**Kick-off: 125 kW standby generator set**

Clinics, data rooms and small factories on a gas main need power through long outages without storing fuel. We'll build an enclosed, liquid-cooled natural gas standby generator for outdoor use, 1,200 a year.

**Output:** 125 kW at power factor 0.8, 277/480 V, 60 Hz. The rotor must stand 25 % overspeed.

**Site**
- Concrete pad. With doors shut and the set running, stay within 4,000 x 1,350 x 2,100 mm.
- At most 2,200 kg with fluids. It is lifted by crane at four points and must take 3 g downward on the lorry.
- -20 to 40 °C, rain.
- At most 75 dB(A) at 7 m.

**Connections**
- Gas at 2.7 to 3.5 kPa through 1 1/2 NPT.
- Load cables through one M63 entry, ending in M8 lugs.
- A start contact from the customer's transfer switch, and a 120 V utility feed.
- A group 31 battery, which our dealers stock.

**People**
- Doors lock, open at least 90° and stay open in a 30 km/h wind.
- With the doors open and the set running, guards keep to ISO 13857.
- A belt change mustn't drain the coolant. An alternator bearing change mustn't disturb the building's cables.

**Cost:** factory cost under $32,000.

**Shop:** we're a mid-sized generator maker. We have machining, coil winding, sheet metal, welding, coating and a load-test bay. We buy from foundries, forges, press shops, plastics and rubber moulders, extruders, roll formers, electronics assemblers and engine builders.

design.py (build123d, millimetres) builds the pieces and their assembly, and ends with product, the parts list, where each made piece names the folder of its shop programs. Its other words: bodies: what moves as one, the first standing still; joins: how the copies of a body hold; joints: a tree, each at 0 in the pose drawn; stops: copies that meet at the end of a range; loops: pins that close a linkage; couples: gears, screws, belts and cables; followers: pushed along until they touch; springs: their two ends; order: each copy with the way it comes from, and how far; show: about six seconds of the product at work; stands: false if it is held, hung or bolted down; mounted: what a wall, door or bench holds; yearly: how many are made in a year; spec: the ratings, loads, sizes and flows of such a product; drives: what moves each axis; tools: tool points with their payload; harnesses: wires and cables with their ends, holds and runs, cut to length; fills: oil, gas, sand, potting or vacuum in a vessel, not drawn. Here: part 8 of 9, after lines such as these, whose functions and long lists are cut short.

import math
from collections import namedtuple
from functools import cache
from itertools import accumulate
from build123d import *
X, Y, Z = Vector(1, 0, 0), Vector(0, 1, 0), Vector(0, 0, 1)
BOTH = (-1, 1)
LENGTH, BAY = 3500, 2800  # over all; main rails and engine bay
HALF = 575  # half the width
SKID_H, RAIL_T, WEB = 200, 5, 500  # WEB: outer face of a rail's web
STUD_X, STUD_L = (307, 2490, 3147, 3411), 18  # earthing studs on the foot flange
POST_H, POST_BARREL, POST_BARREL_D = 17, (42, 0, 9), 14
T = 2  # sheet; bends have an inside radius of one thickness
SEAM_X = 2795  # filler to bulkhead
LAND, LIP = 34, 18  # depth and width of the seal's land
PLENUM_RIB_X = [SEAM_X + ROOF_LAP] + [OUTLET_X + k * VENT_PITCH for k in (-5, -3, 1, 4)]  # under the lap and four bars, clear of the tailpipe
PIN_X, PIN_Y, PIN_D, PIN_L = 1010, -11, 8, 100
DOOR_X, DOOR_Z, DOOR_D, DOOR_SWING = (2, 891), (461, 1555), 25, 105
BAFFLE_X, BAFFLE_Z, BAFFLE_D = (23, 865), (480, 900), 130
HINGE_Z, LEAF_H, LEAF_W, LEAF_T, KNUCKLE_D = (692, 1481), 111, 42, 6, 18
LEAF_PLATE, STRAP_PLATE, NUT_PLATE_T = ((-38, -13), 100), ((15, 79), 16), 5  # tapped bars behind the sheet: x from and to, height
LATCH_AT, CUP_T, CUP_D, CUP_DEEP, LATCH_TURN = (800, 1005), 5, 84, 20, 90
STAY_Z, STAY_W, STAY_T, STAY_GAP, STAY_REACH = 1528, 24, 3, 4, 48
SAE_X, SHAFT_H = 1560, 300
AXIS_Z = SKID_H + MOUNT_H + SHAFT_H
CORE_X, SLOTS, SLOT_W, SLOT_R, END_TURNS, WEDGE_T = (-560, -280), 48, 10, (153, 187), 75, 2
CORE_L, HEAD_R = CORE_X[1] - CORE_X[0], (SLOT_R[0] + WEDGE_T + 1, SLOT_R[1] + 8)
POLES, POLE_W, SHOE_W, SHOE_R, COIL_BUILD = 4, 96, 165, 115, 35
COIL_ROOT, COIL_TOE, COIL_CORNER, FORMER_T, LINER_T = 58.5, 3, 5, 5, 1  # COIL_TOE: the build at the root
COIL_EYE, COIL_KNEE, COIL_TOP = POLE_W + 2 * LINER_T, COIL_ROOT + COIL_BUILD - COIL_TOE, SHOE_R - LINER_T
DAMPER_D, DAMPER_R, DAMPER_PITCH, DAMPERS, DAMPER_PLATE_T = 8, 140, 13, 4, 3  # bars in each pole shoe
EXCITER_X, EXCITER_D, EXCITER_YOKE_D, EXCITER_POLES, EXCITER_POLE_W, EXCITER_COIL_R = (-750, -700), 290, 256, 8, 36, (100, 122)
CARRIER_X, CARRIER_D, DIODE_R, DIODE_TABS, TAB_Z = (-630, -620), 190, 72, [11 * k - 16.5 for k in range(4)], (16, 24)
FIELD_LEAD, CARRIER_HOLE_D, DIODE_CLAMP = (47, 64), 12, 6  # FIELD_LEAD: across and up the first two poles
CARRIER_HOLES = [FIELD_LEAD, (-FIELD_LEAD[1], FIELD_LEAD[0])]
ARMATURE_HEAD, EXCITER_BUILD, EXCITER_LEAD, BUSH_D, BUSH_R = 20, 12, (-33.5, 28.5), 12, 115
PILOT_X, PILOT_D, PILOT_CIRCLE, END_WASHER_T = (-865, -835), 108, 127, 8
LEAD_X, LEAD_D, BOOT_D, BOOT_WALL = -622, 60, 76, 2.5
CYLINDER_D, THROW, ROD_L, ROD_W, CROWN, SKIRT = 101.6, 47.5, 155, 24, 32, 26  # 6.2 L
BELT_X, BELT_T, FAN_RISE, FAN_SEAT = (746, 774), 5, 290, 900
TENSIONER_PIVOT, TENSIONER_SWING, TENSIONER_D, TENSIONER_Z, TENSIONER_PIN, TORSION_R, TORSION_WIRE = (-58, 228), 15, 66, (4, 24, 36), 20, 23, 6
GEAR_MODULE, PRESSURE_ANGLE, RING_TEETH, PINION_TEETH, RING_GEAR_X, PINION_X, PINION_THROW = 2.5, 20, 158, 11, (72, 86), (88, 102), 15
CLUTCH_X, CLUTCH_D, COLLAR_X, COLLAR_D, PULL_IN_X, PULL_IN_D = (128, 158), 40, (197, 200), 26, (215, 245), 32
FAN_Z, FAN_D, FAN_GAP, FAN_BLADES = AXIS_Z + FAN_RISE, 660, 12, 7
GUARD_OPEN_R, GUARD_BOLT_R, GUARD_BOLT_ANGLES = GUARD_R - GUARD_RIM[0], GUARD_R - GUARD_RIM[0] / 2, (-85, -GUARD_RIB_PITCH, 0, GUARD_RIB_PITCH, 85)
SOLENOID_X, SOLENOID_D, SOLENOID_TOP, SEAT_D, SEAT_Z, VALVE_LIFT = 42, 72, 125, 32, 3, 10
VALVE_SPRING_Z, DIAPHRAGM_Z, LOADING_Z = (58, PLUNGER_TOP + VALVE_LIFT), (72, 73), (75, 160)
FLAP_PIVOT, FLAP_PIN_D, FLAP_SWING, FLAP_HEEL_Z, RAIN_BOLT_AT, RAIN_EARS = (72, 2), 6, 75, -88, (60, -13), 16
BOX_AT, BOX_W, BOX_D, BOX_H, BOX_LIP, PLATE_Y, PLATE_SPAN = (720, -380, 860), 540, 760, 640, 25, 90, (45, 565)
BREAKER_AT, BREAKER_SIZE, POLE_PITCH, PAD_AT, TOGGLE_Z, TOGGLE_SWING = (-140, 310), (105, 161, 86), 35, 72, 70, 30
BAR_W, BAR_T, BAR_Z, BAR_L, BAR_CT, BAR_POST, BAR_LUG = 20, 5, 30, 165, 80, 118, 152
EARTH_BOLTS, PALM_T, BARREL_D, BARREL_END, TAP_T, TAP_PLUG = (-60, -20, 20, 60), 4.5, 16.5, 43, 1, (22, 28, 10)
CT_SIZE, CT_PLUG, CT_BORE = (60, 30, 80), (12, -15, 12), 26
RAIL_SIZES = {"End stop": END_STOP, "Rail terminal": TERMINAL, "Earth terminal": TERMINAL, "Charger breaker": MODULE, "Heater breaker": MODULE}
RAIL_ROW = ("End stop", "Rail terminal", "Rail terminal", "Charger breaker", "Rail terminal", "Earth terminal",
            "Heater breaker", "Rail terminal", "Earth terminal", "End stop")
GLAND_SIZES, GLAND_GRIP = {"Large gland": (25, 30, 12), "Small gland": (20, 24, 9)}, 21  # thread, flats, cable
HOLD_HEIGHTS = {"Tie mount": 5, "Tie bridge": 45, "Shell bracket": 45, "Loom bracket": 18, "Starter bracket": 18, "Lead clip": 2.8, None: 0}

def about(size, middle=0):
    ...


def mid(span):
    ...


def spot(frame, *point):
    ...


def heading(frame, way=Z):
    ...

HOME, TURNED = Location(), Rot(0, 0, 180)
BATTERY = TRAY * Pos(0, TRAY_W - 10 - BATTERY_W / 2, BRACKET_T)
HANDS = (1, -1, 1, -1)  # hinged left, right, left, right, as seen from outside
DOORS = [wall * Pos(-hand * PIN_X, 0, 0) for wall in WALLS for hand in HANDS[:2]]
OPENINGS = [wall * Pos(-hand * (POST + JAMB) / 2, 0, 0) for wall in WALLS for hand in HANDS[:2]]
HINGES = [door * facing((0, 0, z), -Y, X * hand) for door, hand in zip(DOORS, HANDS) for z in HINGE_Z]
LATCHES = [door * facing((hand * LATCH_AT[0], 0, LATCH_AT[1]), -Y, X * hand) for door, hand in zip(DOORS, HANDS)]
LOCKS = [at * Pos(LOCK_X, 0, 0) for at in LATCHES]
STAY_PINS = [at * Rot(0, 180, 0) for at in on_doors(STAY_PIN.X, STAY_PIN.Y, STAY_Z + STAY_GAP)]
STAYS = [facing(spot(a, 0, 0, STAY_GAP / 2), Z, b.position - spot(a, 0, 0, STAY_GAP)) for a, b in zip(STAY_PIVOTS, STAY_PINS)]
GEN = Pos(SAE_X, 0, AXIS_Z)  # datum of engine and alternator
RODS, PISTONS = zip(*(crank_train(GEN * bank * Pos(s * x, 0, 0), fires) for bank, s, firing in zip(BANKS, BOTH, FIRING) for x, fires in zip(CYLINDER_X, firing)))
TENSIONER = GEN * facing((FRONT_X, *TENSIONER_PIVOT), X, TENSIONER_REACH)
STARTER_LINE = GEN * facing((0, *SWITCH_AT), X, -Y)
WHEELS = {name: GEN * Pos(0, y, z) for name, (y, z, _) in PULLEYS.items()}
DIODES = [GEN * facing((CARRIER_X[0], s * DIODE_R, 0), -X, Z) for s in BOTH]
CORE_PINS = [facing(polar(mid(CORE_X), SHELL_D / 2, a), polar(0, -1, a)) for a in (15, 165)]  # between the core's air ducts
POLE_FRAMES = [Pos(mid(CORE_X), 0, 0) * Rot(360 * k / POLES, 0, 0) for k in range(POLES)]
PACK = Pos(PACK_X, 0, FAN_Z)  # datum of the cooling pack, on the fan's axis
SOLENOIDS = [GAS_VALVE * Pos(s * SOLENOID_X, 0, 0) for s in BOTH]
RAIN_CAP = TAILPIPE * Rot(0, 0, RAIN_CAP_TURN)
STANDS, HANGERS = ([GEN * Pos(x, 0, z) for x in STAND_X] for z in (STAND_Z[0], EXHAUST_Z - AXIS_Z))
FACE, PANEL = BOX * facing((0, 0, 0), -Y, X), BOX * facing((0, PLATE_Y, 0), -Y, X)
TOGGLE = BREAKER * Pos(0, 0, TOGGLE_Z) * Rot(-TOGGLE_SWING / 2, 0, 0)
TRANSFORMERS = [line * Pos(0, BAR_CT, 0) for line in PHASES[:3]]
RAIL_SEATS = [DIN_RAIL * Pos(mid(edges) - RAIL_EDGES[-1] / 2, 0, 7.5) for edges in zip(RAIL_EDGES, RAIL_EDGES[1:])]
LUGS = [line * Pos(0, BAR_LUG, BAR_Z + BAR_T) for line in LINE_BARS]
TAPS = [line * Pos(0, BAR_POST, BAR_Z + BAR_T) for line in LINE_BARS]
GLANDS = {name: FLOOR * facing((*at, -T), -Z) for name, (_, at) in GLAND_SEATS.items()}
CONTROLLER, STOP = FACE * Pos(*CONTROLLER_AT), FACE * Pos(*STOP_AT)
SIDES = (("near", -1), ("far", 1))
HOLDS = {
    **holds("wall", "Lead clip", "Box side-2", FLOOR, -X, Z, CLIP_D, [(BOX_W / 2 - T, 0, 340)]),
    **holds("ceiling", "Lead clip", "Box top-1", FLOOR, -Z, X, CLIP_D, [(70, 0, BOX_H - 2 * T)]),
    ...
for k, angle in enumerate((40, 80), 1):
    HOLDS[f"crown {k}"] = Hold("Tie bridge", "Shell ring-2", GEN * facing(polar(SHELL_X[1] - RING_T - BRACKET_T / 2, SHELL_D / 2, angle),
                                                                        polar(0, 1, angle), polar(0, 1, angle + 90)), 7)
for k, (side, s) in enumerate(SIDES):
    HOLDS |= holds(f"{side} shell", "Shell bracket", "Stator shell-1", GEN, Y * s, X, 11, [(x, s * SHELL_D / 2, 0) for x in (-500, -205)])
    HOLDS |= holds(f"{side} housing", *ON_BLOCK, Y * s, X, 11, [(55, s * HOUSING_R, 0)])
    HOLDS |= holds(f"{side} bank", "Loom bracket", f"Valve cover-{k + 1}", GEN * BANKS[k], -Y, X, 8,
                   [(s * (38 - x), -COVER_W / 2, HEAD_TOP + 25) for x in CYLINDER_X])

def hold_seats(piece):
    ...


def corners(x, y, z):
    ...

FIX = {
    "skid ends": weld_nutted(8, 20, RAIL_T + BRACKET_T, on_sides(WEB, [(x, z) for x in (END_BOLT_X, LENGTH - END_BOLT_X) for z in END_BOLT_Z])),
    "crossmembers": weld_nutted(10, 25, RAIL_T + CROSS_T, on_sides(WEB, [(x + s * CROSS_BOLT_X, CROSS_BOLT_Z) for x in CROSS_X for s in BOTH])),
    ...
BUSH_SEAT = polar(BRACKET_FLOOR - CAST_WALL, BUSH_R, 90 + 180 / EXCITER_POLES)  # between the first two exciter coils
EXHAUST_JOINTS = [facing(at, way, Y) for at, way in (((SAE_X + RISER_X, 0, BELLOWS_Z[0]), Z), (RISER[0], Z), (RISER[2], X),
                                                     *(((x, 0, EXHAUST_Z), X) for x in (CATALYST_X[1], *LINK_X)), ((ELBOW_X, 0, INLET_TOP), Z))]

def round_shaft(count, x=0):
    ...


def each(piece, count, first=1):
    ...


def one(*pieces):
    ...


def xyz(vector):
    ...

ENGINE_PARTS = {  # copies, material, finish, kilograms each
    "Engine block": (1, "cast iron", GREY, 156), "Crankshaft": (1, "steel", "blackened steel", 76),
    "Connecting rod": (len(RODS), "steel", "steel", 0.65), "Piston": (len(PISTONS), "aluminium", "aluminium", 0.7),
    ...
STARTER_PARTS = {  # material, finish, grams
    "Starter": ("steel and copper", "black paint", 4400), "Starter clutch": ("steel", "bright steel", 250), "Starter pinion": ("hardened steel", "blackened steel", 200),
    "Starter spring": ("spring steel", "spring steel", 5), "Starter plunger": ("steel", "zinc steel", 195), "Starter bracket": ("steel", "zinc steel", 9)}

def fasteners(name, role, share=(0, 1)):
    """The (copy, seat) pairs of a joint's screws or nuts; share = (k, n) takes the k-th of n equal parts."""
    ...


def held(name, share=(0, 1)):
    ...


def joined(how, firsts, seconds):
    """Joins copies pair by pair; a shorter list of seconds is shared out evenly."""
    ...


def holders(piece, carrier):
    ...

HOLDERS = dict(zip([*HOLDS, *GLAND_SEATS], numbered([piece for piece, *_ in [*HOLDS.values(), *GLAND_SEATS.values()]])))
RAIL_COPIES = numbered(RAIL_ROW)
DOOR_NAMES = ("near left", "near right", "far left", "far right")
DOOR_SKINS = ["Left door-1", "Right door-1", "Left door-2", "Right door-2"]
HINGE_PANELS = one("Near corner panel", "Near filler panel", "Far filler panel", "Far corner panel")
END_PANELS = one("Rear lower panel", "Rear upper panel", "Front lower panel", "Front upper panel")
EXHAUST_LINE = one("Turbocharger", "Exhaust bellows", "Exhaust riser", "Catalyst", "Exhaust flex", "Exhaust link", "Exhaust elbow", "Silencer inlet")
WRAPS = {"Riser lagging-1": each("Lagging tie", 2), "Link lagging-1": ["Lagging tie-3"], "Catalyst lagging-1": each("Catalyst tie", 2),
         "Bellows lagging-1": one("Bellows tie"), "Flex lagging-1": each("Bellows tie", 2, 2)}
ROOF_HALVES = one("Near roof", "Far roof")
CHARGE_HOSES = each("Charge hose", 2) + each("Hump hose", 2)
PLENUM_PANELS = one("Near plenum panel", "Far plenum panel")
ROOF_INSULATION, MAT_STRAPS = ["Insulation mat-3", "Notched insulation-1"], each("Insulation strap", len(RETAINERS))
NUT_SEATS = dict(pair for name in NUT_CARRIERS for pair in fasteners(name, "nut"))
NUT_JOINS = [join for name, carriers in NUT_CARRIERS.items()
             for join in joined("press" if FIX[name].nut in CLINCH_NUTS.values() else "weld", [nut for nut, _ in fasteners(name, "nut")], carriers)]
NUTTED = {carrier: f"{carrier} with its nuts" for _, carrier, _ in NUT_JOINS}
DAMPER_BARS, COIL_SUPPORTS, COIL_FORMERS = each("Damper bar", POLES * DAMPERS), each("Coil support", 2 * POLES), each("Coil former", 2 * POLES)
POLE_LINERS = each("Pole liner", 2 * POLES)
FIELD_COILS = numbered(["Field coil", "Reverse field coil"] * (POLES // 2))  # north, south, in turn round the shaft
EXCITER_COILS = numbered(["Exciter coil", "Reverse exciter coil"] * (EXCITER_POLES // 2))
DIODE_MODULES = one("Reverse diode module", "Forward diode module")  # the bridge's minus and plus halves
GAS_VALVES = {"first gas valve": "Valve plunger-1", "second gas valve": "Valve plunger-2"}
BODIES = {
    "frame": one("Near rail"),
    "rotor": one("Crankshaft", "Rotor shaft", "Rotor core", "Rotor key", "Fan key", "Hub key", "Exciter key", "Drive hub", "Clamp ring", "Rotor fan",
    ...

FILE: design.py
JOINTS = [
    {"name": "tensioner arm", "type": "hinge", "on": "frame", "moves": "tensioner arm", "at": xyz(spot(TENSIONER, 0, 0, mid(TENSIONER_Z[1:]))),
     "axis": xyz(-X), "range": [0, TENSIONER_SWING]},
    *({"name": name, "type": "hinge", "on": "tensioner arm" if name == "tensioner" else "frame", "moves": "rotor" if name == "crank" else name,
       "at": xyz(spot(wheel, mid(BELT_X), 0, 0)), "axis": xyz(-X)} for name, wheel in WHEELS.items()),
    {"name": "starter", "type": "hinge", "on": "frame", "moves": "starter clutch", "at": xyz(spot(STARTER_LINE, 0, 0, mid(CLUTCH_X))), "axis": xyz(X)},
    *({"name": name, "type": "slide", "on": on, "moves": name, "at": xyz(spot(STARTER_LINE, 0, 0, mid(xs))), "axis": xyz(-X), "range": [0, PINION_THROW]}
      for name, on, xs in (("starter plunger", "frame", PULL_IN_X), ("starter pinion", "starter clutch", CLUTCH_X))),
    {"name": "rain flap", "type": "hinge", "on": "frame", "moves": "rain flap", "at": xyz(spot(RAIN_CAP, FLAP_PIVOT[0], 0, FLAP_PIVOT[1])),
     "axis": xyz(heading(RAIN_CAP, Y)), "range": [0, FLAP_SWING], "holds_by": "load"},
    {"name": "breaker", "type": "hinge", "on": "frame", "moves": "toggle", "at": xyz(TOGGLE.position), "axis": xyz(X), "range": [0, TOGGLE_SWING],
     "holds_by": one("Breaker case", "Breaker toggle")},
    {"name": "emergency stop", "type": "slide", "on": "frame", "moves": "stop button", "at": xyz(STOP.position), "axis": xyz(Y), "range": [0, 5],
     "holds_by": one("Stop button body", "Stop button head")},
    *({"name": name, "type": "slide", "on": "frame", "moves": name, "at": xyz(spot(at, 0, 0, 60)), "axis": xyz(Z), "range": [0, VALVE_LIFT]}
      for name, at in zip(GAS_VALVES, SOLENOIDS))]
SPRINGS = [{"copy": "Tensioner spring-1", "from": ["frame", xyz(spot(TENSIONER, 0, -TORSION_R, TENSIONER_Z[0] - 3))],
            "to": ["tensioner arm", xyz(spot(TENSIONER, 0, TORSION_R, TENSIONER_Z[1] + 5))]},
           {"copy": "Starter spring-1", "from": ["starter clutch", xyz(spot(STARTER_LINE, 0, 0, CLUTCH_X[1]))],
            "to": ["starter pinion", xyz(spot(STARTER_LINE, 0, 0, COLLAR_X[0]))]},
           *({"copy": f"Valve spring-{n}", "from": ["frame", xyz(spot(at, 0, 0, VALVE_SPRING_Z[1]))], "to": [name, xyz(spot(at, 0, 0, VALVE_SPRING_Z[0]))]}
             for n, (name, at) in enumerate(zip(GAS_VALVES, SOLENOIDS), 1))]
LOOPS = []
STOPS = [{"joint": "tensioner arm", "at": TENSIONER_SWING, "between": one("Tensioner arm", "Belt tensioner")},
         *({"joint": "rain flap", "at": angle, "between": one("Rain cap flap", "Tailpipe")} for angle in (0, FLAP_SWING))]
for n, (big_end, wrist) in enumerate(zip(RODS, PISTONS), 1):
    link, piston, height = f"rod {n}", f"piston {n}", (wrist.position - GEN.position).dot(heading(wrist))
    BODIES |= {link: [f"Connecting rod-{n}"], piston: [f"Piston-{n}"]}
    JOINTS += [{"name": link, "type": "hinge", "on": "rotor", "moves": link, "at": xyz(big_end.position), "axis": xyz(X)},
               {"name": piston, "type": "slide", "on": "frame", "moves": piston, "at": xyz(wrist.position), "axis": xyz(heading(wrist)),
                "range": [round(end - height, 2) for end in about(2 * THROW, ROD_L)]}]
    LOOPS.append({"between": [link, piston], "at": xyz(wrist.position), "axis": xyz(X)})
for k, name in enumerate(DOOR_NAMES):
    door, latch, lock, stay, quarter, n = f"{name} door", f"{name} latch", f"{name} lock", f"{name} stay", (k, 4), k + 1
    BODIES[door] = ([DOOR_SKINS[k]] + [f"{piece}-{n}" for piece in ("Door baffle", "Baffle lining", "Door lining", "Latch cup", "Lock barrel", "Lock nut", "Stay bracket")]
                    + each("Hinge strap", 2, 2 * k + 1) + each("Strap nut plate", 2, 2 * k + 1) + each("Cheek lining", 2, 2 * k + 1)
                    + held("hinge straps", quarter) + held("door earths", (2 * k, 8)) + held("latch cups", quarter) + held("stay pivots", quarter))
    BODIES[latch] = [f"Latch handle-{n}", f"Latch spindle-{n}", f"Latch cam-{n}"] + held("latch cams", quarter)
    BODIES[lock] = [f"Lock plug-{n}", f"Lock tongue-{n}"]
    BODIES[stay] = [f"Door stay-{n}"]
    JOINTS += [
        {"name": door, "type": "hinge", "on": "frame", "moves": door, "at": xyz(spot(DOORS[k], 0, PIN_Y, HINGE_Z[0])), "axis": [0, 0, -HANDS[k]],
         "range": [0, DOOR_SWING], "after": {lock: LATCH_TURN, latch: LATCH_TURN}, "holds_by": "hand"},
        {"name": latch, "type": "hinge", "on": door, "moves": latch, "at": xyz(LATCHES[k].position), "axis": xyz(heading(LATCHES[k])),
         "range": [0, LATCH_TURN], "after": {lock: LATCH_TURN}, "holds_by": [f"Latch cam-{n}", f"Keeper-{k // 2 + 1}"]},
        {"name": lock, "type": "hinge", "on": door, "moves": lock, "at": xyz(LOCKS[k].position), "axis": xyz(heading(LOCKS[k])),
         "range": [0, LATCH_TURN], "holds_by": [f"Lock barrel-{n}", f"Lock plug-{n}"]},
        {"name": stay, "type": "hinge", "on": door, "moves": stay, "at": xyz(STAYS[k].position), "axis": xyz(Z)}]
    LOOPS.append({"between": [stay, "frame"], "type": "slot", "at": xyz(spot(STAY_PINS[k], 0, 0, STAY_GAP / 2)), "axis": xyz(Z), "along": xyz(heading(STAYS[k], X))})
    STOPS += [{"joint": door, "at": DOOR_SWING, "between": [f"Door stay-{n}", held("stay pins", quarter)[0]]},
              *({"joint": latch, "at": angle, "between": [f"Latch cam-{n}", f"Latch cup-{n}"]} for angle in (0, LATCH_TURN))]

JOINS = [
    # arc welds on skid, alternator frame, shroud and silencer; spot and stitch welds on sheet
    *joined("weld", each("Rail rib", 4), one("Near rail", "Far rail")),
    *joined("weld", each("Lifting rib", 4), one("Near rail", "Far rail")),
    *joined("weld", each("Bearer", 2) * 2, one("Near rail", "Far rail")),
    [*ROOF_HALVES, "weld"],
    *joined("weld", each("Door header", 4), ROOF_HALVES),
    *joined("weld", each("Roof bow", 3) * 2, ROOF_HALVES),
    *joined("weld", each("Plenum rib", len(PLENUM_RIB_X)), one("Plenum roof")),
    *joined("weld", MAT_STRAPS[:8], PLENUM_PANELS + END_PANELS[2:]),
    *joined("weld", MAT_STRAPS[8:], ROOF_HALVES[::-1] * 2),
    *joined("weld", each("Keeper", 2), each("Centre post", 2)),
    *joined("weld", each("Door baffle", 4), DOOR_SKINS),
    *joined("weld", each("Stay bracket", 8), DOOR_SKINS + each("Door header", 4)),
    *joined("weld", each("Shell ring", 2) + each("Alternator saddle", 2) + one("Lifting lug", "Cleaner bracket"), one("Stator shell")),
    *joined("glue", one("Air baffle"), one("Stator shell")),
    *joined("weld", each("Alternator saddle", 2), one("Alternator foot")),
    *joined("weld", DAMPER_BARS * 2, each("Damper plate", 2)),
    *joined("weld", each("Foot gusset", 4), each("Engine foot", 2)),
    *joined("weld", one("Shroud ring") + each("Guard band", 2), one("Fan shroud")),
    *joined("weld", each("Guard band", 2), one("Guard rim")),
    *joined("weld", each("Hub sleeve", 2), each("Fan guard", 2)),
    *joined("weld", each("Guard rib", 6) * 2, each("Fan guard", 2) + each("Hub sleeve", 2)),
    *joined("weld", one("Silencer base", "Silencer head"), one("Silencer shell")),
    *joined("weld", one("Silencer inlet", "Tailpipe"), one("Silencer head")),
    *joined("weld", each("Silencer baffle", 2) * 2, one("Silencer inlet", "Silencer shell")),
    *joined("weld", each("Silencer foot", 4) + each("Silencer pin", 4), one("Silencer base", "Silencer head")),
    *joined("weld", one("Riser lug", "Gas coupling"), one("Exhaust riser", "Gas bracket")),
    *joined("weld", one("Box floor", "Box top", "Mounting plate") * 2, each("Box side", 2)),
    *joined("weld", each("Box rail", 2) + one("Cable well", "Well back"), one("Box floor")),
    *joined("weld", one("Well back", "Rail bracket"), one("Cable well", "Mounting plate")),
    *joined("weld", one("Box rail"), one("Well back")),
    *joined("weld", one("Well leg", "Box leg"), one("Leg brace")),
    *joined("weld", each("Bead ring", 4), one("Hot charge pipe", "Cold charge pipe")),
    *([HOLDERS[name], hold.carrier, "weld"] for name, hold in HOLDS.items() if hold.piece in ("Tie bridge", "Shell bracket")),
    *NUT_JOINS,  # weld nuts are projection welded, and clinch nuts swaged in; their threads are plugged for coating
    # self-adhesive linings, seals, keypad and tie mounts
    *joined("glue", each("Wall lining", 4), HINGE_PANELS),
    *joined("glue", each("Sill lining", 4), each("Sill", 2)),
    *joined("glue", each("End lining", 2) + each("Insulation mat", 2), END_PANELS),
    *joined("glue", each("Plenum insulation", 2), PLENUM_PANELS),
    *joined("glue", (each("Roof lining", 2) + ROOF_INSULATION) * 2, ROOF_HALVES),
    *joined("glue", each("Door lining", 4), DOOR_SKINS),
    *joined("glue", each("Baffle lining", 4), each("Door baffle", 4)),
    *joined("glue", each("Cheek lining", 8), each("Door baffle", 4)),
    *joined("glue", each("Door seal", 4), HINGE_PANELS),
    *joined("glue", each("Hub seal", 2), each("Hub sleeve", 2)),
    *joined("glue", one("Bulkhead collar"), one("Link lagging")),  # with fire cement
    *joined("glue", one("Keypad"), one("Controller bezel")),
    *([HOLDERS[name], hold.carrier, "glue"] for name, hold in HOLDS.items() if hold.piece == "Tie mount"),
    # windings, set in varnish
    *joined("glue", one("Stator winding", "Armature winding"), one("Stator core", "Armature core")),
    *joined("glue", each("Slot wedge", SLOTS), one("Stator core")),
    *joined("glue", POLE_LINERS + COIL_SUPPORTS, one("Rotor core")),
    *joined("glue", POLE_LINERS, FIELD_COILS),
    *joined("glue", COIL_FORMERS, each("Damper plate", 2)),
    *joined("glue", EXCITER_COILS, one("Exciter core")),
    # press fits and snaps; studs are swaged in, and the grommets snap behind their lips
    *joined("press", each("Earth stud", len(STUD_X)), one("Near rail", "Rail extension")),
    *joined("press", each("Hinge pin", 8), each("Hinge leaf", 8)),
    *joined("overmould", each("Latch handle", 4), each("Latch spindle", 4)),
    *joined("press", one("Stator core", "Exciter core"), one("Stator shell", "End bracket")),
    *joined("snap", one("Stator shell", "Box floor"), one("Lead boot")),
    *joined("press", each("Core pin", 2) * 2, one("Stator shell", "Stator core")),
    *joined("press", one("End bracket", "Bearing outer ring"), one("Bearing O-ring")),
    *joined("press", one("Rotor core", "Rotor fan", "Drive hub", "Armature core", "Rectifier carrier", "Bearing inner ring", "Pilot rotor"), one("Rotor shaft")),
    *joined("press", one("Panel stud"), one("Control panel")),
    *joined("press", each("Clip stud", len(hold_seats("Lead clip"))), [hold.carrier for hold in HOLDS.values() if hold.piece == "Lead clip"]),
    *joined("press", one("Filler plug"), one("Near roof")),
    *joined("snap", one("Bearing circlip", "Carrier circlip"), one("Rotor shaft")),
    *joined("snap", RAIL_COPIES, one("DIN rail")),
    *joined("press", one("Large blind grommet"), one("Cable well")),
    *joined("press", each("Small blind grommet", 3), one("Box floor")),
    *joined("press", one("Lead bush", "Post boot"), one("End bracket", "Positive post clamp")),
    *joined("clamp", one("Edge trim"), one("Well leg")),
    *joined("clamp", one("Positive post clamp", "Negative post clamp"), one("Battery")),
    # hoses on their tails, hose clamps and exhaust bands; the hoses' stretch isn't drawn
    *joined("press", one("Gas mixer", "Air cleaner"), one("Inlet hose")),
    *joined("press", one("Turbocharger", "Hot charge pipe", "Intake manifold", "Cold charge pipe", "Hot charge pipe", "Charge cooler", "Cold charge pipe", "Charge cooler"),
            CHARGE_HOSES),
    *joined("press", one("Engine block", "Radiator") * 2, one("Top hose", "Bottom hose")),
    *joined("press", ["Sump-1", "Drain cock-1", "Radiator-1", "Drain cock-2"], one("Oil drain hose", "Coolant drain hose")),
    *joined("press", one("Radiator", "Recovery bottle"), one("Overflow hose")),
    *joined("clamp", each("Inlet clamp", 2), one("Inlet hose")),
    *joined("clamp", each("Charge clamp", 8), CHARGE_HOSES),
    *joined("clamp", each("Coolant clamp", 4), one("Top hose", "Bottom hose")),
    *joined("clamp", each("Drain clamp", 4) + each("Overflow clamp", 2), one("Oil drain hose", "Coolant drain hose", "Overflow hose")),
    *joined("clamp", each("Exhaust clamp", len(EXHAUST_JOINTS)) * 2, EXHAUST_LINE[:-1] + EXHAUST_LINE[1:]),
    *joined("clamp", one("Rain cap collar"), one("Tailpipe")),
    *([tie, wrap, "tie"] for wrap, ties in WRAPS.items() for tie in ties),
]


# ---------------------------------------------------------------- Product: order of assembly
def put(what, way=None, travel=100):
    """A copy that carries captive nuts comes with them."""
    step = {"put": [f"@{NUTTED[copy]}" if copy in NUTTED else copy for copy in ([what] if isinstance(what, str) else what)]}
    return step if way is None else {**step, "from": xyz(way), "travel": travel}


def in_place(what, how):
    return {**put(what), "in_place": how}


def slid(what, carrier):
    return {**put(what), "along": carrier}


def group(name, *steps):
    return {"group": name, "steps": list(steps)}


def nutted(carrier):
    """A piece gets its captive nuts on the bench, face by face."""
    faces = {}
    for nut in (nut for nut, copy, _ in NUT_JOINS if copy == carrier):
        faces.setdefault(tuple(xyz(heading(NUT_SEATS[nut]))), []).append(nut)
    return group(NUTTED[carrier], {"put": [carrier]}, *(put(nuts, way, 10) for way, nuts in faces.items()))


def lane(y):
    return Y, (-y, y)


def route(start, stations):
    """Straight moves from a point: along each station's axis to the nearest of its levels."""
    moves = []
    for axis, levels in stations:
        moves.append(axis * min((level - start.dot(axis) for level in levels), key=abs))
        start = start + moves[-1]
    return [move for move in moves if move.length > 0.1]


OUTBOARD, OFF_ENDS, OFF_BULKHEAD = [lane(HALF + 25)], [(X, (100, LENGTH - 100))], [(X, [SEAM_X - 70])]
TO_DOORWAY, UNDER_STAYS = [(X, [at.position.X for at in OPENINGS])], HINGE_Z[1] - 60
OVER_NUTS = 6  # an end wall is lifted by this, so that the nuts under its top flange pass over the side walls
TO_OPEN_BASE = [lane(440), (X, [200]), (Y, [0])]
UNDER_HUB = [Z * -45, Y * 850]  # a half of the fan guard drops off the hub and slides out under the charge pipe
TO_BOX_BACK = [(Z, [BOX_AT[2] + BOX_H / 2]), (Y, about(1500, PANEL.position.Y))]
WAYS_IN = {  # for screws and nuts that have no straight way, from their seats outward
    "screw": {**dict.fromkeys(("starter", "pack feet", "guard halves"), OUTBOARD), "leg feet": [(Z, [AXIS_Z])] + OUTBOARD,
              "guards": [(Z, [*about(200, FAN_Z), *about(2 * GUARD_BOLT_R, FAN_Z)])] + OUTBOARD,
              **dict.fromkeys(("leg heads", "charger", "regulator board"), TO_BOX_BACK), "well": [(Z, [BOX_AT[2] + 55])] + OUTBOARD,
              "exhaust lugs": [(X, [at.position.X - 70 for at in STANDS])] + OUTBOARD,
              "battery": [(Z, [SKID_H + 100])], "bulkhead": [lane(520)] + OFF_BULKHEAD, "hold-downs": [lane(490)], "rear seam": OFF_ENDS,
              "front seam": OFF_ENDS, "stay pins": TO_OPEN_BASE, "latch cams": TO_OPEN_BASE},
    "nut": {**dict.fromkeys(("earth studs", "mounts above"), OUTBOARD), "lead clips": [(X, [BOX_AT[0]])] + TO_BOX_BACK,
            "hinge straps": TO_DOORWAY + [(Z, (BAFFLE_Z[1] + 50, HINGE_Z[1]))],
            **dict.fromkeys(("hinge leaves", "door earths"), [lane(440), (Z, (LATCH_AT[1], UNDER_STAYS))] + TO_OPEN_BASE)}}


def brought(what, moves):
    return put(what, moves[0].normalized(), round(moves[0].length, 1)) if len(moves) == 1 else {**put(what), "path": [xyz(move) for move in moves]}


def fasten(*names, share=(0, 1)):
    """Steps for the screws of each joint and then its loose nuts, one for each way that they come."""
    steps = []
    for name in names:
        for role, travel in (("screw", FIX[name].length + 2), ("nut", FIX[name].length - FIX[name].grip + 2)):
            ways = {}
            for copy, seat in fasteners(name, role, share):
                if copy in NUT_SEATS:
                    continue
                moves = [heading(seat) * travel, *route(spot(seat, 0, 0, travel), WAYS_IN[role].get(name, []))]
                ways.setdefault(tuple(tuple(xyz(move)) for move in moves), []).append(copy)
            steps += [brought(alike, [Vector(move) for move in way]) for way, alike in ways.items()]
    return steps


def through_windows(name):
    """The coupling's bolts go in through the adaptor's air outlets."""
    return [{"put": [copy], "path": [xyz(X * (SAE_X - 56 - seat.position.X)), xyz(Vector(0, seat.position.Y, seat.position.Z - AXIS_Z).normalized() * 130)]}
            for copy, seat in fasteners(name, "screw")]


def lined(panel, pads, inward, way, lift=0):
    return [group(f"lined {panel}", put(panel), put(pads, inward)), brought(f"@lined {panel}", [Z * lift] * bool(lift) + [way * 300])]


def plated(piece, xs, joint, k):
    """Steps for the nut plates behind a door's two hinges, and then for their screws."""
    ways = {j: [heading(HINGES[j]) * -10, *route(spot(HINGES[j], mid(xs), 0, -T - 10), WAYS_IN["nut"][joint])] for j in (2 * k, 2 * k + 1)}
    return [*(brought(f"{piece}-{j + 1}", moves) for j, moves in ways.items()), *fasten(joint, share=(k, 4))]


def hang_door(k):
    n, quarter, out, name = k + 1, (k, 4), heading(LATCHES[k]), DOOR_NAMES[k]
    hinges = [group(f"hinge {j}", put(f"Hinge leaf-{j}"), put(f"Hinge strap-{j}", out, 30), put(f"Hinge pin-{j}", Z, 120)) for j in (2 * n - 1, 2 * n)]
    return [*hinges, group(f"handle {n}", put(f"Latch spindle-{n}"), put(f"Latch handle-{n}", out)),
            group(name, put(DOOR_SKINS[k]), put(f"Door baffle-{n}", -out), put(f"Stay bracket-{n}", -out), put(each("Cheek lining", 2, 2 * k + 1), Z, 430),
                  *(put("@" + hinge["group"], out) for hinge in hinges), *plated("Strap nut plate", STRAP_PLATE[0], "hinge straps", k),
                  put(f"Baffle lining-{n}", Z, 430), put(f"Door lining-{n}", -out),
                  put(f"Latch cup-{n}", out), *fasten("latch cups", share=quarter), put(f"@handle {n}", out),
                  put([f"Lock barrel-{n}", f"Lock plug-{n}"], out), put(f"Lock nut-{n}", -out), put(f"Lock tongue-{n}", -out),
                  put(f"Door stay-{n}", -out), *fasten("stay pivots", share=quarter)),
            put(f"Door seal-{n}", out), put(f"@{name}", out, 300), *plated("Leaf nut plate", LEAF_PLATE[0], "hinge leaves", k), *fasten("door earths", "stay pins", share=quarter),
            brought(f"Latch cam-{n}", route(spot(LATCHES[k], 0, 0, -LAND), TO_OPEN_BASE)), *fasten("latch cams", share=quarter)]


SKID_ORDER = [
    put("Near rail-1"), put(each("Bearer", 2), Y), put("Far rail-1", Y),
    *(put(each("Rail rib", 2, first) + each("Lifting rib", 2, first), way) for first, way in ((1, -Y), (3, Y))),
    put(each("Crossmember", 2), Z, 200), *fasten("crossmembers", "bond"), put(each("Splice plate", 2), Z, 200), put(each("Rail extension", 2), X, 200),
    put("Skid tie-1", Z, 250), *fasten("tie", "tie middle", "splices"), put(each("Skid end", 2), Z, 250), *fasten("skid ends"),
    put(each("Earth stud", len(STUD_X)), -Z, 30), *fasten("earth studs", "drains"), put(each("Foot angle", 4), Z), *fasten("angle feet"),
    put("Battery tray-1", Z, 200), *fasten("tray"), put("Gas shelf-1", Z), *fasten("gas shelf"),
    *(put([f"Mount cup-{k}", f"Mount rubber-{k}", f"Mount plate-{k}"], Z) for k in range(1, 5)), *fasten("mounts below"),
    group("gas inlet", put("Gas bracket-1"), put("Gas coupling-1", -X)),
    group("gas train", put(["Gas valve-1", *GAS_VALVES.values(), *each("Valve spring", 2), *each("Solenoid coil", 2)]), put("Gas pipe-1", -X),
          put("@gas inlet", -X), put("Gas nipple-1", X), put(one("Gas regulator", "Diaphragm", "Regulator poppet", "Loading spring"), X)),
    put("@gas train", Z), *fasten("gas valve", "gas regulator", "gas inlet")]
SET_ORDER = [
    group("caged core", put("Rotor core-1"), put("Damper plate-1", -X), put("Damper plate-2", X), put(DAMPER_BARS, X, 320), put(COIL_SUPPORTS, X, 400),
          put(COIL_FORMERS[:POLES], -X), put(COIL_FORMERS[POLES:], X),
          put(POLE_LINERS, X, 400)),  # their outer flaps are folded down after winding
    group("wound rotor", put("Rotor shaft-1"), put(one("Hub key", "Fan key", "Rotor key"), Z), put("@caged core", -X, 650),
          in_place(FIELD_COILS, "wound"), put(each("V block", POLES), X, 400), *fasten("V-blocks"),
          group("rectifier", put("Rectifier carrier-1"), put(DIODE_MODULES, -X), *fasten("diodes")), put("@rectifier", -X, 300),
          put("Carrier circlip-1", -X, 300), put("Exciter key-1", Z), put("Armature core-1", -X, 200), in_place("Armature winding-1", "wound"),
          put(one("Bearing inner ring", "Bearing outer ring"), -X), put("Bearing circlip-1", -X),
          put("Rotor fan-1", X, 200), put("Drive hub-1", X, 120), put("Drive disc-1", X), put("Drive disc-2", X), put("Clamp ring-1", X), *fasten("hub")),
    group("wound stator", put("Stator core-1"), in_place("Stator winding-1", "wound"), put(each("Slot wedge", SLOTS), X, 400)),
    group("exciter field", put("Exciter core-1"), in_place(EXCITER_COILS, "wound"), put("End bracket-1", -X, 200), put("Lead bush-1", -X),
          put("Bearing O-ring-1", -X)),

    group("alternator", put("Stator shell-1"), put("Shell ring-1", -X), put("Shell ring-2", X), put(each("Alternator saddle", 2), -Z, 200),
          put("Alternator foot-1", -Z), put("Lifting lug-1", Z), put(each("Shell bracket", 2), -Y), put(each("Shell bracket", 2, 3), Y),
          put(one("Cleaner bracket") + holders("Tie bridge", "Shell ring-2"), Z), put("@wound stator", X, 600),
          *(put(f"Core pin-{k}", -heading(at), 30) for k, at in enumerate(CORE_PINS, 1)),  # their holes are reamed through both pieces at this step
          put("Air baffle-1", X), put("@wound rotor", X, 800),
          put("@exciter field", -X, 300), put("Inlet screen-1", -X, 200), *fasten("end bracket", "inlet screen"), put("Adaptor-1", X, 300), *fasten("adaptor"),
          put("Pilot rotor-1", -X), put("End washer-1", -X), *fasten("shaft end"), put("Pilot stator-1", -X), *fasten("pilot")),
    *(group(f"foot {k}", put(f"Engine foot-{k}"), put(each("Foot gusset", 2, 2 * k - 1) + holders("Tie bridge", f"Engine foot-{k}"), Z, 300)) for k in (1, 2)),
    group("set", put([copy for name, (count, *_) in ENGINE_PARTS.items() for copy in each(name, count)]),
          brought(one(*STARTER_PARTS), [X * 38, Y * -300]), *fasten("starter"),
          put("Near belt shield-1", -Y, 450), put("Far belt shield-1", X, 200), *fasten("belt shields"),
          in_place("Belt-1", "wound"),  # endless: it is laid on with the tensioner swung back
          put(each("Heat shield", 2), -X, 600), *fasten("heat shields"),
          put("@alternator", -X, 200), *through_windows("housing"), *through_windows("flywheel"),
          put("Outlet screen-1", Y, 300), put("Outlet screen-2", -Y, 300), *fasten("screens"),
          put("@foot 1", -Y), put("@foot 2", Y), *fasten("engine feet"),
          put("Belt hood-1", X, 200), *fasten("hood"), put("Fan-1", X), *fasten("fan")),
    put("@set", Z, 500), *fasten("mounts above"),  # from a spreader, by the alternator's lug and the engine's front eye
    put(one("Air cleaner", "Paper element"), Z), *fasten("cleaner"), in_place("Inlet hose-1", "threaded"), slid(each("Inlet clamp", 2), "Inlet hose-1")]
COOLING_ORDER = [
    group("shroud", put("Fan shroud-1"), put("Shroud ring-1", -X), put(each("Guard band", 2), -X), put("Guard rim-1", -X), put(holders("Tie mount", "Fan shroud-1"), -X),
          put("Recovery bottle-1", -X), *fasten("bottle")),
    group("cooling pack", put("Cooling side-1"), put(one("Radiator", "Charge cooler"), Y), put("Cooling side-2", Y), *fasten("radiator", "cooler"),
          put("Level sensor-1", Z), put("Cooling deck-1", Z), put("Cooling deck-2", -Z, 200), *fasten("decks"),
          put("@shroud", -X), *fasten("shroud"), in_place("Overflow hose-1", "threaded"), slid(each("Overflow clamp", 2), "Overflow hose-1")),
    put("@cooling pack", X, 1200), *fasten("pack feet", "pack toes"),
    in_place(one("Top hose", "Bottom hose", "Oil drain hose", "Coolant drain hose", "Gas hose"), "threaded"),  # bent into place
    *(step for k, pipe, out in ((1, "Hot charge pipe-1", -Y), (2, "Cold charge pipe-1", Y)) for step in (
        group(f"charge pipe {k}", put(pipe), put(f"Bead ring-{2 * k - 1}", -out), put(f"Bead ring-{2 * k}", X)), put(f"Charge hose-{k}", out), put(f"@charge pipe {k}", out))),
    in_place(each("Hump hose", 2), "threaded"), *(slid(each("Charge clamp", 2, 2 * k + 1), hose) for k, hose in enumerate(CHARGE_HOSES)),
    slid(each("Coolant clamp", 2), "Top hose-1"), slid(each("Coolant clamp", 2, 3), "Bottom hose-1"),
    slid(each("Drain clamp", 2), "Oil drain hose-1"), slid(each("Drain clamp", 2, 3), "Coolant drain hose-1"),
    # The guards go on, and come off for a belt change, with the pack and all its pipes in place.
    group("upper guard", put("Fan guard-1"), put("Hub sleeve-1", -X), put(each("Guard rib", 3), -X), put("Hub seal-1", -X)),
    group("lower guard", put("Fan guard-2"), put("Hub sleeve-2", -X), put(each("Guard rib", 3, 4), -X), put("Hub seal-2", -X)),
    {**brought("@upper guard", UNDER_HUB), "turn": {"at": xyz(PACK.position), "axis": xyz(X), "angle": 180}}, *fasten("guards", share=(0, 2)),
    brought("@lower guard", UNDER_HUB), *fasten("guards", share=(1, 2)), *fasten("guard halves"),
    brought("Far belt guard-1", [Y * 200, Z * -6, Y * 400]), put("Near belt guard-1", -Y, 600), *fasten("belt guard", "guard floors")]
ELECTRIC_ORDER = [
    group("terminal rail", put("DIN rail-1"), *(put(copy, -Y, 30) for copy in RAIL_COPIES)),
    group("box side", put("Box side-2"), put("Clip stud-1", X, 20)), group("box top", put("Box top-1"), put(each("Clip stud", 2, 2), Z, 20)),
    group("junction box", put("Box floor-1"), put("Box side-1", -X), put("Mounting plate-1", X), put("@box top", X), put("@box side", X),
          put("Cable well-1", -Z), put("Well back-1", -Z, 200), put(each("Box rail", 2), -Z, 200), put("Rail bracket-1", -Y),
          brought(holders("Tie mount", "Mounting plate-1"), [Y * -40, X * -40, Y * -100]),
          put(holders("Tie mount", "Box floor-1"), Z),
          put(one("Breaker case", "Breaker toggle"), -Y), *fasten("breaker"),
          put(each("Straight bar", 2) + each("Cranked bar", 4), -Y), *fasten("poles"),
          {"put": each("Current transformer", 3), "path": [[0, 0, BAR_L - BAR_CT + 16], [0, -120, 0]]},
          brought(each("Bar post", 6), [X * POLE_PITCH, Y * -120]), put(each("Bar post", 2, 7), -Y), put("Neutral bar-1", -Y),
          put(each("Voltage tap", 3), -Y), *fasten("transformers", "post feet", "post heads", "taps", "load lugs"),
          put("Earth bar-1", -Y), put("@terminal rail", -Y), put(one("Battery charger") + each("Board spacer", 4), Z),
          put("Neutral link-1", -Y), *fasten("earth bar", "link foot", "link head", "rail", "charger", "spacers"), put("Regulator board-1", Z), *fasten("regulator board"),
          put(one("Large blind grommet") + each("Small blind grommet", 3), -Z),
          put(one("Large gland") + each("Small gland", 4), -Z), brought(one("Large gland nut") + ["Small gland nut-4"], [Z * 200, Y * 500]),
          brought(each("Small gland nut", 3), [Z * 35, X * -20, Y * -150])),
    group("box stand", put("Leg brace-1"), put(one("Well leg", "Box leg"), X)),
    put("@box stand", -X, 200), *fasten("leg feet"), put(holders("Tie mount", "Well leg-1"), -Y, 80), put("Edge trim-1", -Y, 20),
    put("@junction box", Z, 700), *fasten("leg heads", "well"), brought("Lead boot-1", [Z * 100, X * -100]),
    put(each("Cable lug", 4), -Y), *fasten("line lugs"), put("Lead clip-1", -X), put(each("Lead clip", 2, 2), -Z), *fasten("lead clips", "skid earth", "frame earth"),
    group("controller", put("Controller bezel-1"), put("Keypad-1", -Y), put("Display-1", Y), *fasten("display"), put("Controller board-1", Y), *fasten("controller board")),
    group("control panel", put("Control panel-1"), put("Panel stud-1", -Y, 20), put("@controller", -Y), put("Controller back-1", Y), *fasten("bezel", "panel earth"),
          put(one("Stop button body", "Stop button head"), -Y), put("Stop button nut-1", Y), put("Stop button contacts-1", Y)),
    put("@control panel", -Y), put("Terminal cover-1", -Y), put("Box cover-1", Y), *fasten("covers"), put("Battery-1", Z, 300), put("Battery strap-1", Z, 300), *fasten("battery"),
    put("Positive post clamp-1", Z, 30), put("Negative post clamp-1", Z, 30), in_place("Post boot-1", "threaded")]  # the boot is pulled over
HOUSING_ORDER = [
    put(each("Exhaust support", 2), Z), *fasten("exhaust supports"), group("riser", put("Exhaust riser-1"), put("Riser lug-1", -Z)),
    *(put(copy, way) for k, (pipe, way) in enumerate(zip(["Exhaust bellows-1", "@riser", *EXHAUST_LINE[3:6]], (Z, Z, X, X, X)), 1) for copy in (f"Exhaust clamp-{k}", pipe)),
    *fasten("exhaust lugs"), in_place(list(WRAPS), "wound"), in_place(sum(WRAPS.values(), []), "tied"), put("Bulkhead collar-1", X),
    *(step for k, panel in enumerate(HINGE_PANELS) for step in lined(panel, f"Wall lining-{k + 1}", -heading(LATCHES[k]), heading(LATCHES[k]))),
    brought("Bulkhead-1", [Z * OVER_NUTS, X * 300]), *fasten("pack front"),
    *(group(f"plenum side {k + 1}", put(PLENUM_PANELS[k]), put(MAT_STRAPS[2 * k:2 * k + 2], inward),
            in_place(f"Plenum insulation-{k + 1}", "threaded")) for k, inward in enumerate((Y, -Y))),
    put("@plenum side 1", -Y, 300), put("Silencer beam-1", Y, 300), *fasten("silencer walls", share=(0, 4)),
    put("@plenum side 2", Y, 300), *fasten("silencer walls", share=(1, 4)), *fasten("angle walls", "bulkhead"),
    *lined("Sill-1", each("Sill lining", 2), Y, -Y), *lined("Sill-2", each("Sill lining", 2, 3), -Y, Y),
    *(step for k, way in ((1, Y), (2, -Y)) for step in (group(f"post {k}", put(f"Centre post-{k}"), put(f"Keeper-{k}", way)), put(f"@post {k}", Z, 300))),
    *fasten("sills", "hold-downs"), *lined(END_PANELS[0], "End lining-1", X, -X), *lined(END_PANELS[1], "End lining-2", X, -X, OVER_NUTS), *fasten("rear wall", "rear seam"),
    group("silencer", put("Silencer inlet-1"), put("Silencer baffle-2", -Z, 500), put("Silencer baffle-1", -Z, 500),
          put("Silencer shell-1", -Z, 900),  # each baffle's rim is welded from its own end of the open shell
          put("Silencer head-1", Z), put(one("Tailpipe") + each("Silencer pin", 4), Z, 300), put("Silencer base-1", -Z), put(each("Silencer foot", 4), -Z),
          put("Exhaust clamp-7", Z), put("Exhaust elbow-1", Z), put("Exhaust clamp-6", -X)),
    put("@silencer", X, 700),
    *(brought(f"Silencer bracket-{k}", [Z * 40, inward * 10, Z * 460]) for k, inward in ((1, Y), (2, -Y))), *fasten("silencer walls", share=(1, 2)), *fasten("silencer"),
    group("front wall", put(END_PANELS[2]), put(END_PANELS[3], Z), *fasten("front seam"),
          put(MAT_STRAPS[4:8], -X), in_place(each("Insulation mat", 2), "threaded")),
    brought("@front wall", [Z * 10, X * 300]), *fasten("front wall"),
    group("plenum roof", put("Plenum roof-1"), put(each("Plenum rib", len(PLENUM_RIB_X)), -Z)), put("@plenum roof", Z, 300), *fasten("plenum roof", "plenum top"),
    put(one("Rain cap collar", "Rain cap flap"), Z), *fasten("rain cap"),
    group("roof", put("Near roof-1"), put("Far roof-1", Y), put(each("Roof bow", 3) + each("Door header", 4), -Z),
          put(each("Stay bracket", 4, 5) + MAT_STRAPS[8:], -Z), put(each("Roof lining", 2), -Z, 50), in_place(ROOF_INSULATION, "threaded"), put("Filler plug-1", Z)),
    put("@roof", Z, 300), *fasten("roof", "roof top"), *(step for k in range(4) for step in hang_door(k))]


# ---------------------------------------------------------------- Product: wiring
def wire_end(on, by, frame, at, out, row=None, **more):
    end = {"on": on, "by": by, "at": xyz(spot(frame, *at)), "out": xyz(heading(frame, Vector(out).normalized())), **more}
    return {**end, "row": xyz(heading(frame, row))} if row else end


def plug(board, ref, **more):
    return {"board": f"{board} board-1", "ref": ref, **more}


def ring(name, k, out, role="screw", **more):
    """A ring terminal under the k-th screw head, or nut, of a joint."""
    copy, seat = fasteners(name, role)[k]
    return wire_end(copy, f"ring M{FIX[name].d}", HOME, seat.position, out, heading(seat), **more)


def rail_end(k):
    """The upper clamp of a module on the rail; the site's wires come to the lower one."""
    _, h, _, _, shoulder = RAIL_SIZES[RAIL_ROW[k]]
    return wire_end(RAIL_COPIES[k], "ferrule", RAIL_SEATS[k], (0, h / 2, shoulder / 2), Y)


def grip(name):
    if name in GLANDS:
        return {"by": HOLDERS[name], "at": xyz(spot(GLANDS[name], 0, 0, GLAND_GRIP)), "along": xyz(Z)}
    piece, carrier, seat, bundle = HOLDS[name]
    means = {"by" if piece == "Lead clip" else "tie": HOLDERS[name]} if piece else {"by": "tape", "on": carrier}
    return {**means, "at": xyz(spot(seat, 0, 0, HOLD_HEIGHTS[piece] + bundle / 2)), "along": xyz(heading(seat, X))}


def run(*via, **more):
    """Ends and holds in turn, with the free length between them."""
    return {"via": [xyz(station) if isinstance(station, Vector) else station for station in via], **more}


def harness(name, after, ends, runs, wires, **more):
    grips = {station: GRIPS[station] for way in runs for station in way["via"] if isinstance(station, str) and station not in ends}
    return {"name": name, "after": after, "ends": ends, "holds": grips, "runs": runs, "wires": [list(wire) for wire in wires], **more}


def lead(name, after, first, last, length, *wires):
    """Wires that go pin for pin from one end to another."""
    return harness(name, after, {"a": first, "b": last}, [run("a", length, "b")],
                   [(net, f"a.{pin}", f"b.{pin}", *wire) for pin, (net, *wire) in enumerate(wires, 1)])


def coil_links(name, coils, frames, corner, r, length, *wire):
    """Puts the coils in series, finish to start, from the second round to the first. Every other one is wound the other way, so the poles alternate."""
    def end(k, side):
        at = Vector(corner[0], side * corner[1], corner[2]) + Vector(r, 0).rotate(Axis.Z, side * 45)
        return wire_end(coils[k], "lead", frames[k], at, (0.7, side, -math.tan(math.pi / len(frames))))
    return [lead(f"{name} link {k}", coils[0], end(k, -1), end((k + 1) % len(frames), 1), length, (f"{name} link {k}", *wire)) for k in range(1, len(frames))]


def armature_leads(k):
    """The three phases come out of the winding's head opposite the terminals of each diode module."""
    tabs, head = DIODE_TABS[1], CARRIER_X[0] - EXCITER_X[1] - ARMATURE_HEAD
    ends = (wire_end(on, by, DIODES[k], (tabs, 0, z), out, X, pitch=DIODE_TABS[2] - tabs)
            for on, by, z, out in (("Armature winding-1", "lead", head, -Z), (DIODE_MODULES[k], "screw", TAB_Z[1], Z)))
    return lead(f"Armature leads {k + 1}", "Armature winding-1", *ends, 25, *((f"Exciter {phase}", "2.5 mm2 black silicone", 19) for phase in "UVW"))


def field_lead(k, lengths, net, colour):
    """From the nearer module's common terminal to a field coil; resin holds it in the carrier's hole."""
    y, z = FIELD_LEAD
    back = -CORE_L / 2 - DAMPER_PLATE_T - FORMER_T - COIL_TOE - z + COIL_ROOT
    return harness(f"Field lead {k + 1}", "Carrier circlip-1",
                   {"diodes": wire_end(DIODE_MODULES[1 - k], "screw", DIODES[1 - k], (DIODE_TABS[3] + DIODE_CLAMP / 2, 0, mid(TAB_Z)), X),
                    "coil": wire_end(FIELD_COILS[k], "lead", GEN * POLE_FRAMES[k], (back, y, z), -X)},
                   [run("diodes", lengths[0], f"carrier {k + 1}", lengths[1], "coil")], [(net, "diodes.1", "coil.1", f"4 mm2 {colour} silicone", FIELD_AMPS)])


def battery_cable(clamp, post, stud, out, length, net, colour):
    """Cranking draws 250 A for seconds; the amps given are the charging current"""
    return lead(f"{clamp} battery cable", f"{clamp} post clamp-1", wire_end(f"{clamp} post clamp-1", "lead", BATTERY * Pos(*post[0]), POST_BARREL, X),
                wire_end("Starter-1", "ring M10", GEN, stud, out, X), length, (net, f"50 mm2 {colour} flex", 35))


def door_strap(k):
    """Bonds a door to its wall, in a loop behind the upper hinge."""
    return lead(f"Door strap {k + 1}", f"Latch cam-{k + 1}", ring("door earths", 2 * k, heading(HINGES[2 * k + 1], X), "nut"),
                ring("door earths", 2 * k + 1, -Z, "nut"), 240, ("PE", "4 mm2 green-yellow flex"))


PLATE_WIRED, BOX_WIRED = HOLDERS["volts 1"], HOLDERS["fan-out 1"]
GRIPS = {name: grip(name) for name in [*HOLDS, *GLANDS]}
GRIPS["bush"] = {"by": "Lead bush-1", "at": xyz(spot(GEN, *BUSH_SEAT + X * 5)), "along": xyz(X)}
GRIPS |= {f"carrier {k}": {"by": "glue", "on": "Rectifier carrier-1", "at": xyz(spot(GEN, mid(CARRIER_X), *hole)), "along": xyz(X)} for k, hole in enumerate(CARRIER_HOLES, 1)}
for name, step in (("field gland", BOX_WIRED), ("foot 1", "@foot 2"), *((name, "Top hose-1") for name in ("hose 1", "shroud 1", "shroud 2"))):
    GRIPS[name]["after"] = step
LINE_AMPS, FIELD_AMPS, EXCITER_AMPS = 188, 32, 2.5
LINES = {"L1": "brown", "L2": "orange", "L3": "yellow", "N": "grey"}
COILS = [(f"{side} coil {k}", f"{side} bank {k}") for side, _ in SIDES for k in (1, 2, 3, 4)]
STATOR_PINS = {line: xyz(spot(GEN, LEAD_X + x, y, z)) for line, (x, y, z) in zip(LINES, corners(7.5, 7.5, HEAD_R[1]))}
# Supply               Source                           Amps   Harness
#   277/480 V, 60 Hz   stator, through the breaker      188    Main leads
#   120 V, 60 Hz       site, through 6 and 16 A         13.3   Utility
#   12 V               battery                          250    both battery cables, Starter loom
#   14 V               charging alternator, 60 A fuse   35     Engine loom
#   13.5 V             battery charger, 10 A fuse       6      Control
#   48 V               pilot generator                  2.8    Excitation
# Load or sensor                    Drive or input                                  Harness
#   starter motor                   contacts of its solenoid                        both battery cables
#   starter solenoid                start relay, from CRANK on the controller's J1  Starter loom, Control
#   two gas valves                  FUEL on J1, in series with the stop button      Control
#   engine control unit             10 A fuse, FUEL to run, CAN on J2               Control
#   remote start                    START on J2                                     Control
#   eight ignition coils, throttle  engine control unit                             Engine loom
#   fuel control valve              engine control unit, from the oxygen sensor     Control
#   five engine sensors             engine control unit                             Engine loom
#   block heater, battery charger   their miniature breakers                        Utility
#   exciter field                   regulator board, from PWM on J2                 Excitation, Control
#   main field                      rotating diodes                                 Armature leads, Field leads
#   three current transformers      J3                                              Current sensing
#   three fused voltage taps        J4                                              Voltage sensing
#   keypad                          J5                                              Keypad tail
# The radiator's fan runs off the belt and the alternator's sits on its shaft: neither has a lead.
HARNESSES = [
    # On the rotor: the exciter's armature feeds the four field coils through a bridge; Field+ is the common cathode, Field- the common anode.
    *coil_links("Field coil", FIELD_COILS, [GEN * pole for pole in POLE_FRAMES],
                (CORE_L / 2 + DAMPER_PLATE_T + FORMER_T - COIL_CORNER, COIL_EYE / 2 - COIL_CORNER, SHOE_R - 10), COIL_CORNER + COIL_BUILD,
                50, "4 mm2 black silicone", FIELD_AMPS),
    field_lead(0, (70, 48), "Field+", "red"), field_lead(1, (47, 48), "Field-", "black"), armature_leads(0), armature_leads(1),

    # 48 V from the pilot generator to the regulator board; 36 V from there to the eight exciter coils.
    *coil_links("Exciter coil", EXCITER_COILS, round_shaft(EXCITER_POLES, mid(EXCITER_X)),
                ((EXCITER_X[1] - EXCITER_X[0]) / 2 + 1, EXCITER_POLE_W / 2 - 2.5, mid(EXCITER_COIL_R)), EXCITER_BUILD + 3, 41, "0.75 mm2 black silicone", EXCITER_AMPS),
    harness("Excitation", "Lead bush-1",
            {"regulator": plug("Regulator", "J1", fitted_in_place=True, after=BOX_WIRED),
             "pilot": wire_end("Pilot stator-1", "spade 4.8", GEN, (PILOT_X[0], 0, PILOT_D / 2), Z, X, pitch=12, after="Pilot stator-1"),
             **{f"coil {k + 1}": wire_end(EXCITER_COILS[k], "solder", frame, Vector(EXCITER_LEAD[0], s * EXCITER_LEAD[1], mid(EXCITER_COIL_R)), (-1, 1.5 * s, -0.5))
                for k, (frame, s) in enumerate(zip(round_shaft(EXCITER_POLES, mid(EXCITER_X)), BOTH))}},
            [run("regulator", 145, "field gland", 250, "pilot", cover="sleeve"), run("field gland", 240, "bush", cover="sleeve"),
             run("bush", 34, "coil 1"), run("bush", 34, "coil 2")],
            [("AC1", "pilot.1", "regulator.1", "1.5 mm2 white silicone", 2.8), ("AC2", "pilot.2", "regulator.2", "1.5 mm2 white silicone", 2.8),
             ("BUS", "regulator.3", "coil 1.1", "1.5 mm2 red silicone", EXCITER_AMPS), ("FIELD", "coil 2.1", "regulator.4", "1.5 mm2 black silicone", EXCITER_AMPS)]),

    # 277/480 V from the stator to the breaker's line bars; the star point goes to the neutral bar.
    harness("Main leads", BOX_WIRED,
            {"stator": wire_end("Stator winding-1", "lead", GEN, (LEAD_X, 0, HEAD_R[1]), Z, pins=STATOR_PINS),
             **{line: wire_end(bar, "ring M8", at, (0, BARREL_END, BARREL_D / 2), Y, Z, drawn=lug)
                for line, bar, at, lug in zip(LINES, ("Cranked bar-1", "Straight bar-1", "Cranked bar-2", "Neutral bar-1"), LUGS, each("Cable lug", 4))}},
            [run("stator", 465, "wall 1", 375, "ceiling 1", 260, "fan-out 1", cover="ties"),
             run("fan-out 1", 260, "L1"), run("fan-out 1", 230, "L2"), run("fan-out 1", 235, "L3"), run("fan-out 1", 260, "N")],
            [(line, f"stator.{line}", f"{line}.1", f"70 mm2 {colour} silicone", LINE_AMPS if line != "N" else LINE_AMPS / 4) for line, colour in LINES.items()]),
    harness("Voltage sensing", PLATE_WIRED,
            {"controller": plug("Controller", "J4"), "N": ring("post heads", 3, (1, 0, 0.4), after=BOX_WIRED),
             **{f"L{k}": wire_end(f"Voltage tap-{k}", "ferrule", TAPS[k - 1], TAP_PLUG, Y, after=BOX_WIRED) for k in (1, 2, 3)}},
            [run("L1", 100, "volts 1", 71, "volts 2", 71, "volts 3", 61, "volts 4", 160, "controller"),
             run("L2", 100, "volts 2"), run("L3", 100, "volts 3"), run("N", 125, "volts 4")],
            [(line, f"{line}.1", f"controller.{pin}", f"0.75 mm2 {colour} 600 V", 0.01) for pin, (line, colour) in enumerate(LINES.items(), 1)]),
    harness("Current sensing", PLATE_WIRED,
            {"controller": plug("Controller", "J3"),
             **{f"CT{k}": wire_end(f"Current transformer-{k}", "ferrule", at, CT_PLUG, -Y, X, pitch=8, after=BOX_WIRED) for k, at in enumerate(TRANSFORMERS, 1)}},
            [run("CT1", 52, "amps 1", 75, "amps 2", 75, "amps 3", 135, "controller"), run("CT2", 52, "amps 2"), run("CT3", 50, "amps 3")],
            [wire for k in (1, 2, 3) for wire in ((f"CT{k}", f"CT{k}.1", f"controller.{2 * k - 1}", "1.5 mm2 white", 3.8),
                                                  ("VREF", f"CT{k}.2", f"controller.{2 * k}", "1.5 mm2 black", 3.8))]),
    harness("Earth lead", BOX_WIRED, {"bar": ring("earth bar", 0, -Z), "skid": ring("skid earth", 0, Z)},
            [run("bar", 130, "earth gland", 235, "earth 1", 250, "earth 2", 215, "skid")], [("PE", "bar.1", "skid.1", "25 mm2 green-yellow")]),
    lead("Earth strap", BOX_WIRED, ring("skid earth", 1, X), ring("frame earth", 0, Y), 430, ("PE", "25 mm2 green-yellow flex")),
    lead("Panel strap", "@control panel", ring("earth bar", 1, (-1, 0, 1), after=BOX_WIRED), ring("panel earth", 0, -Z, "nut"), 260, ("PE", "4 mm2 green-yellow flex")),
    *(door_strap(k) for k in range(len(DOORS))),
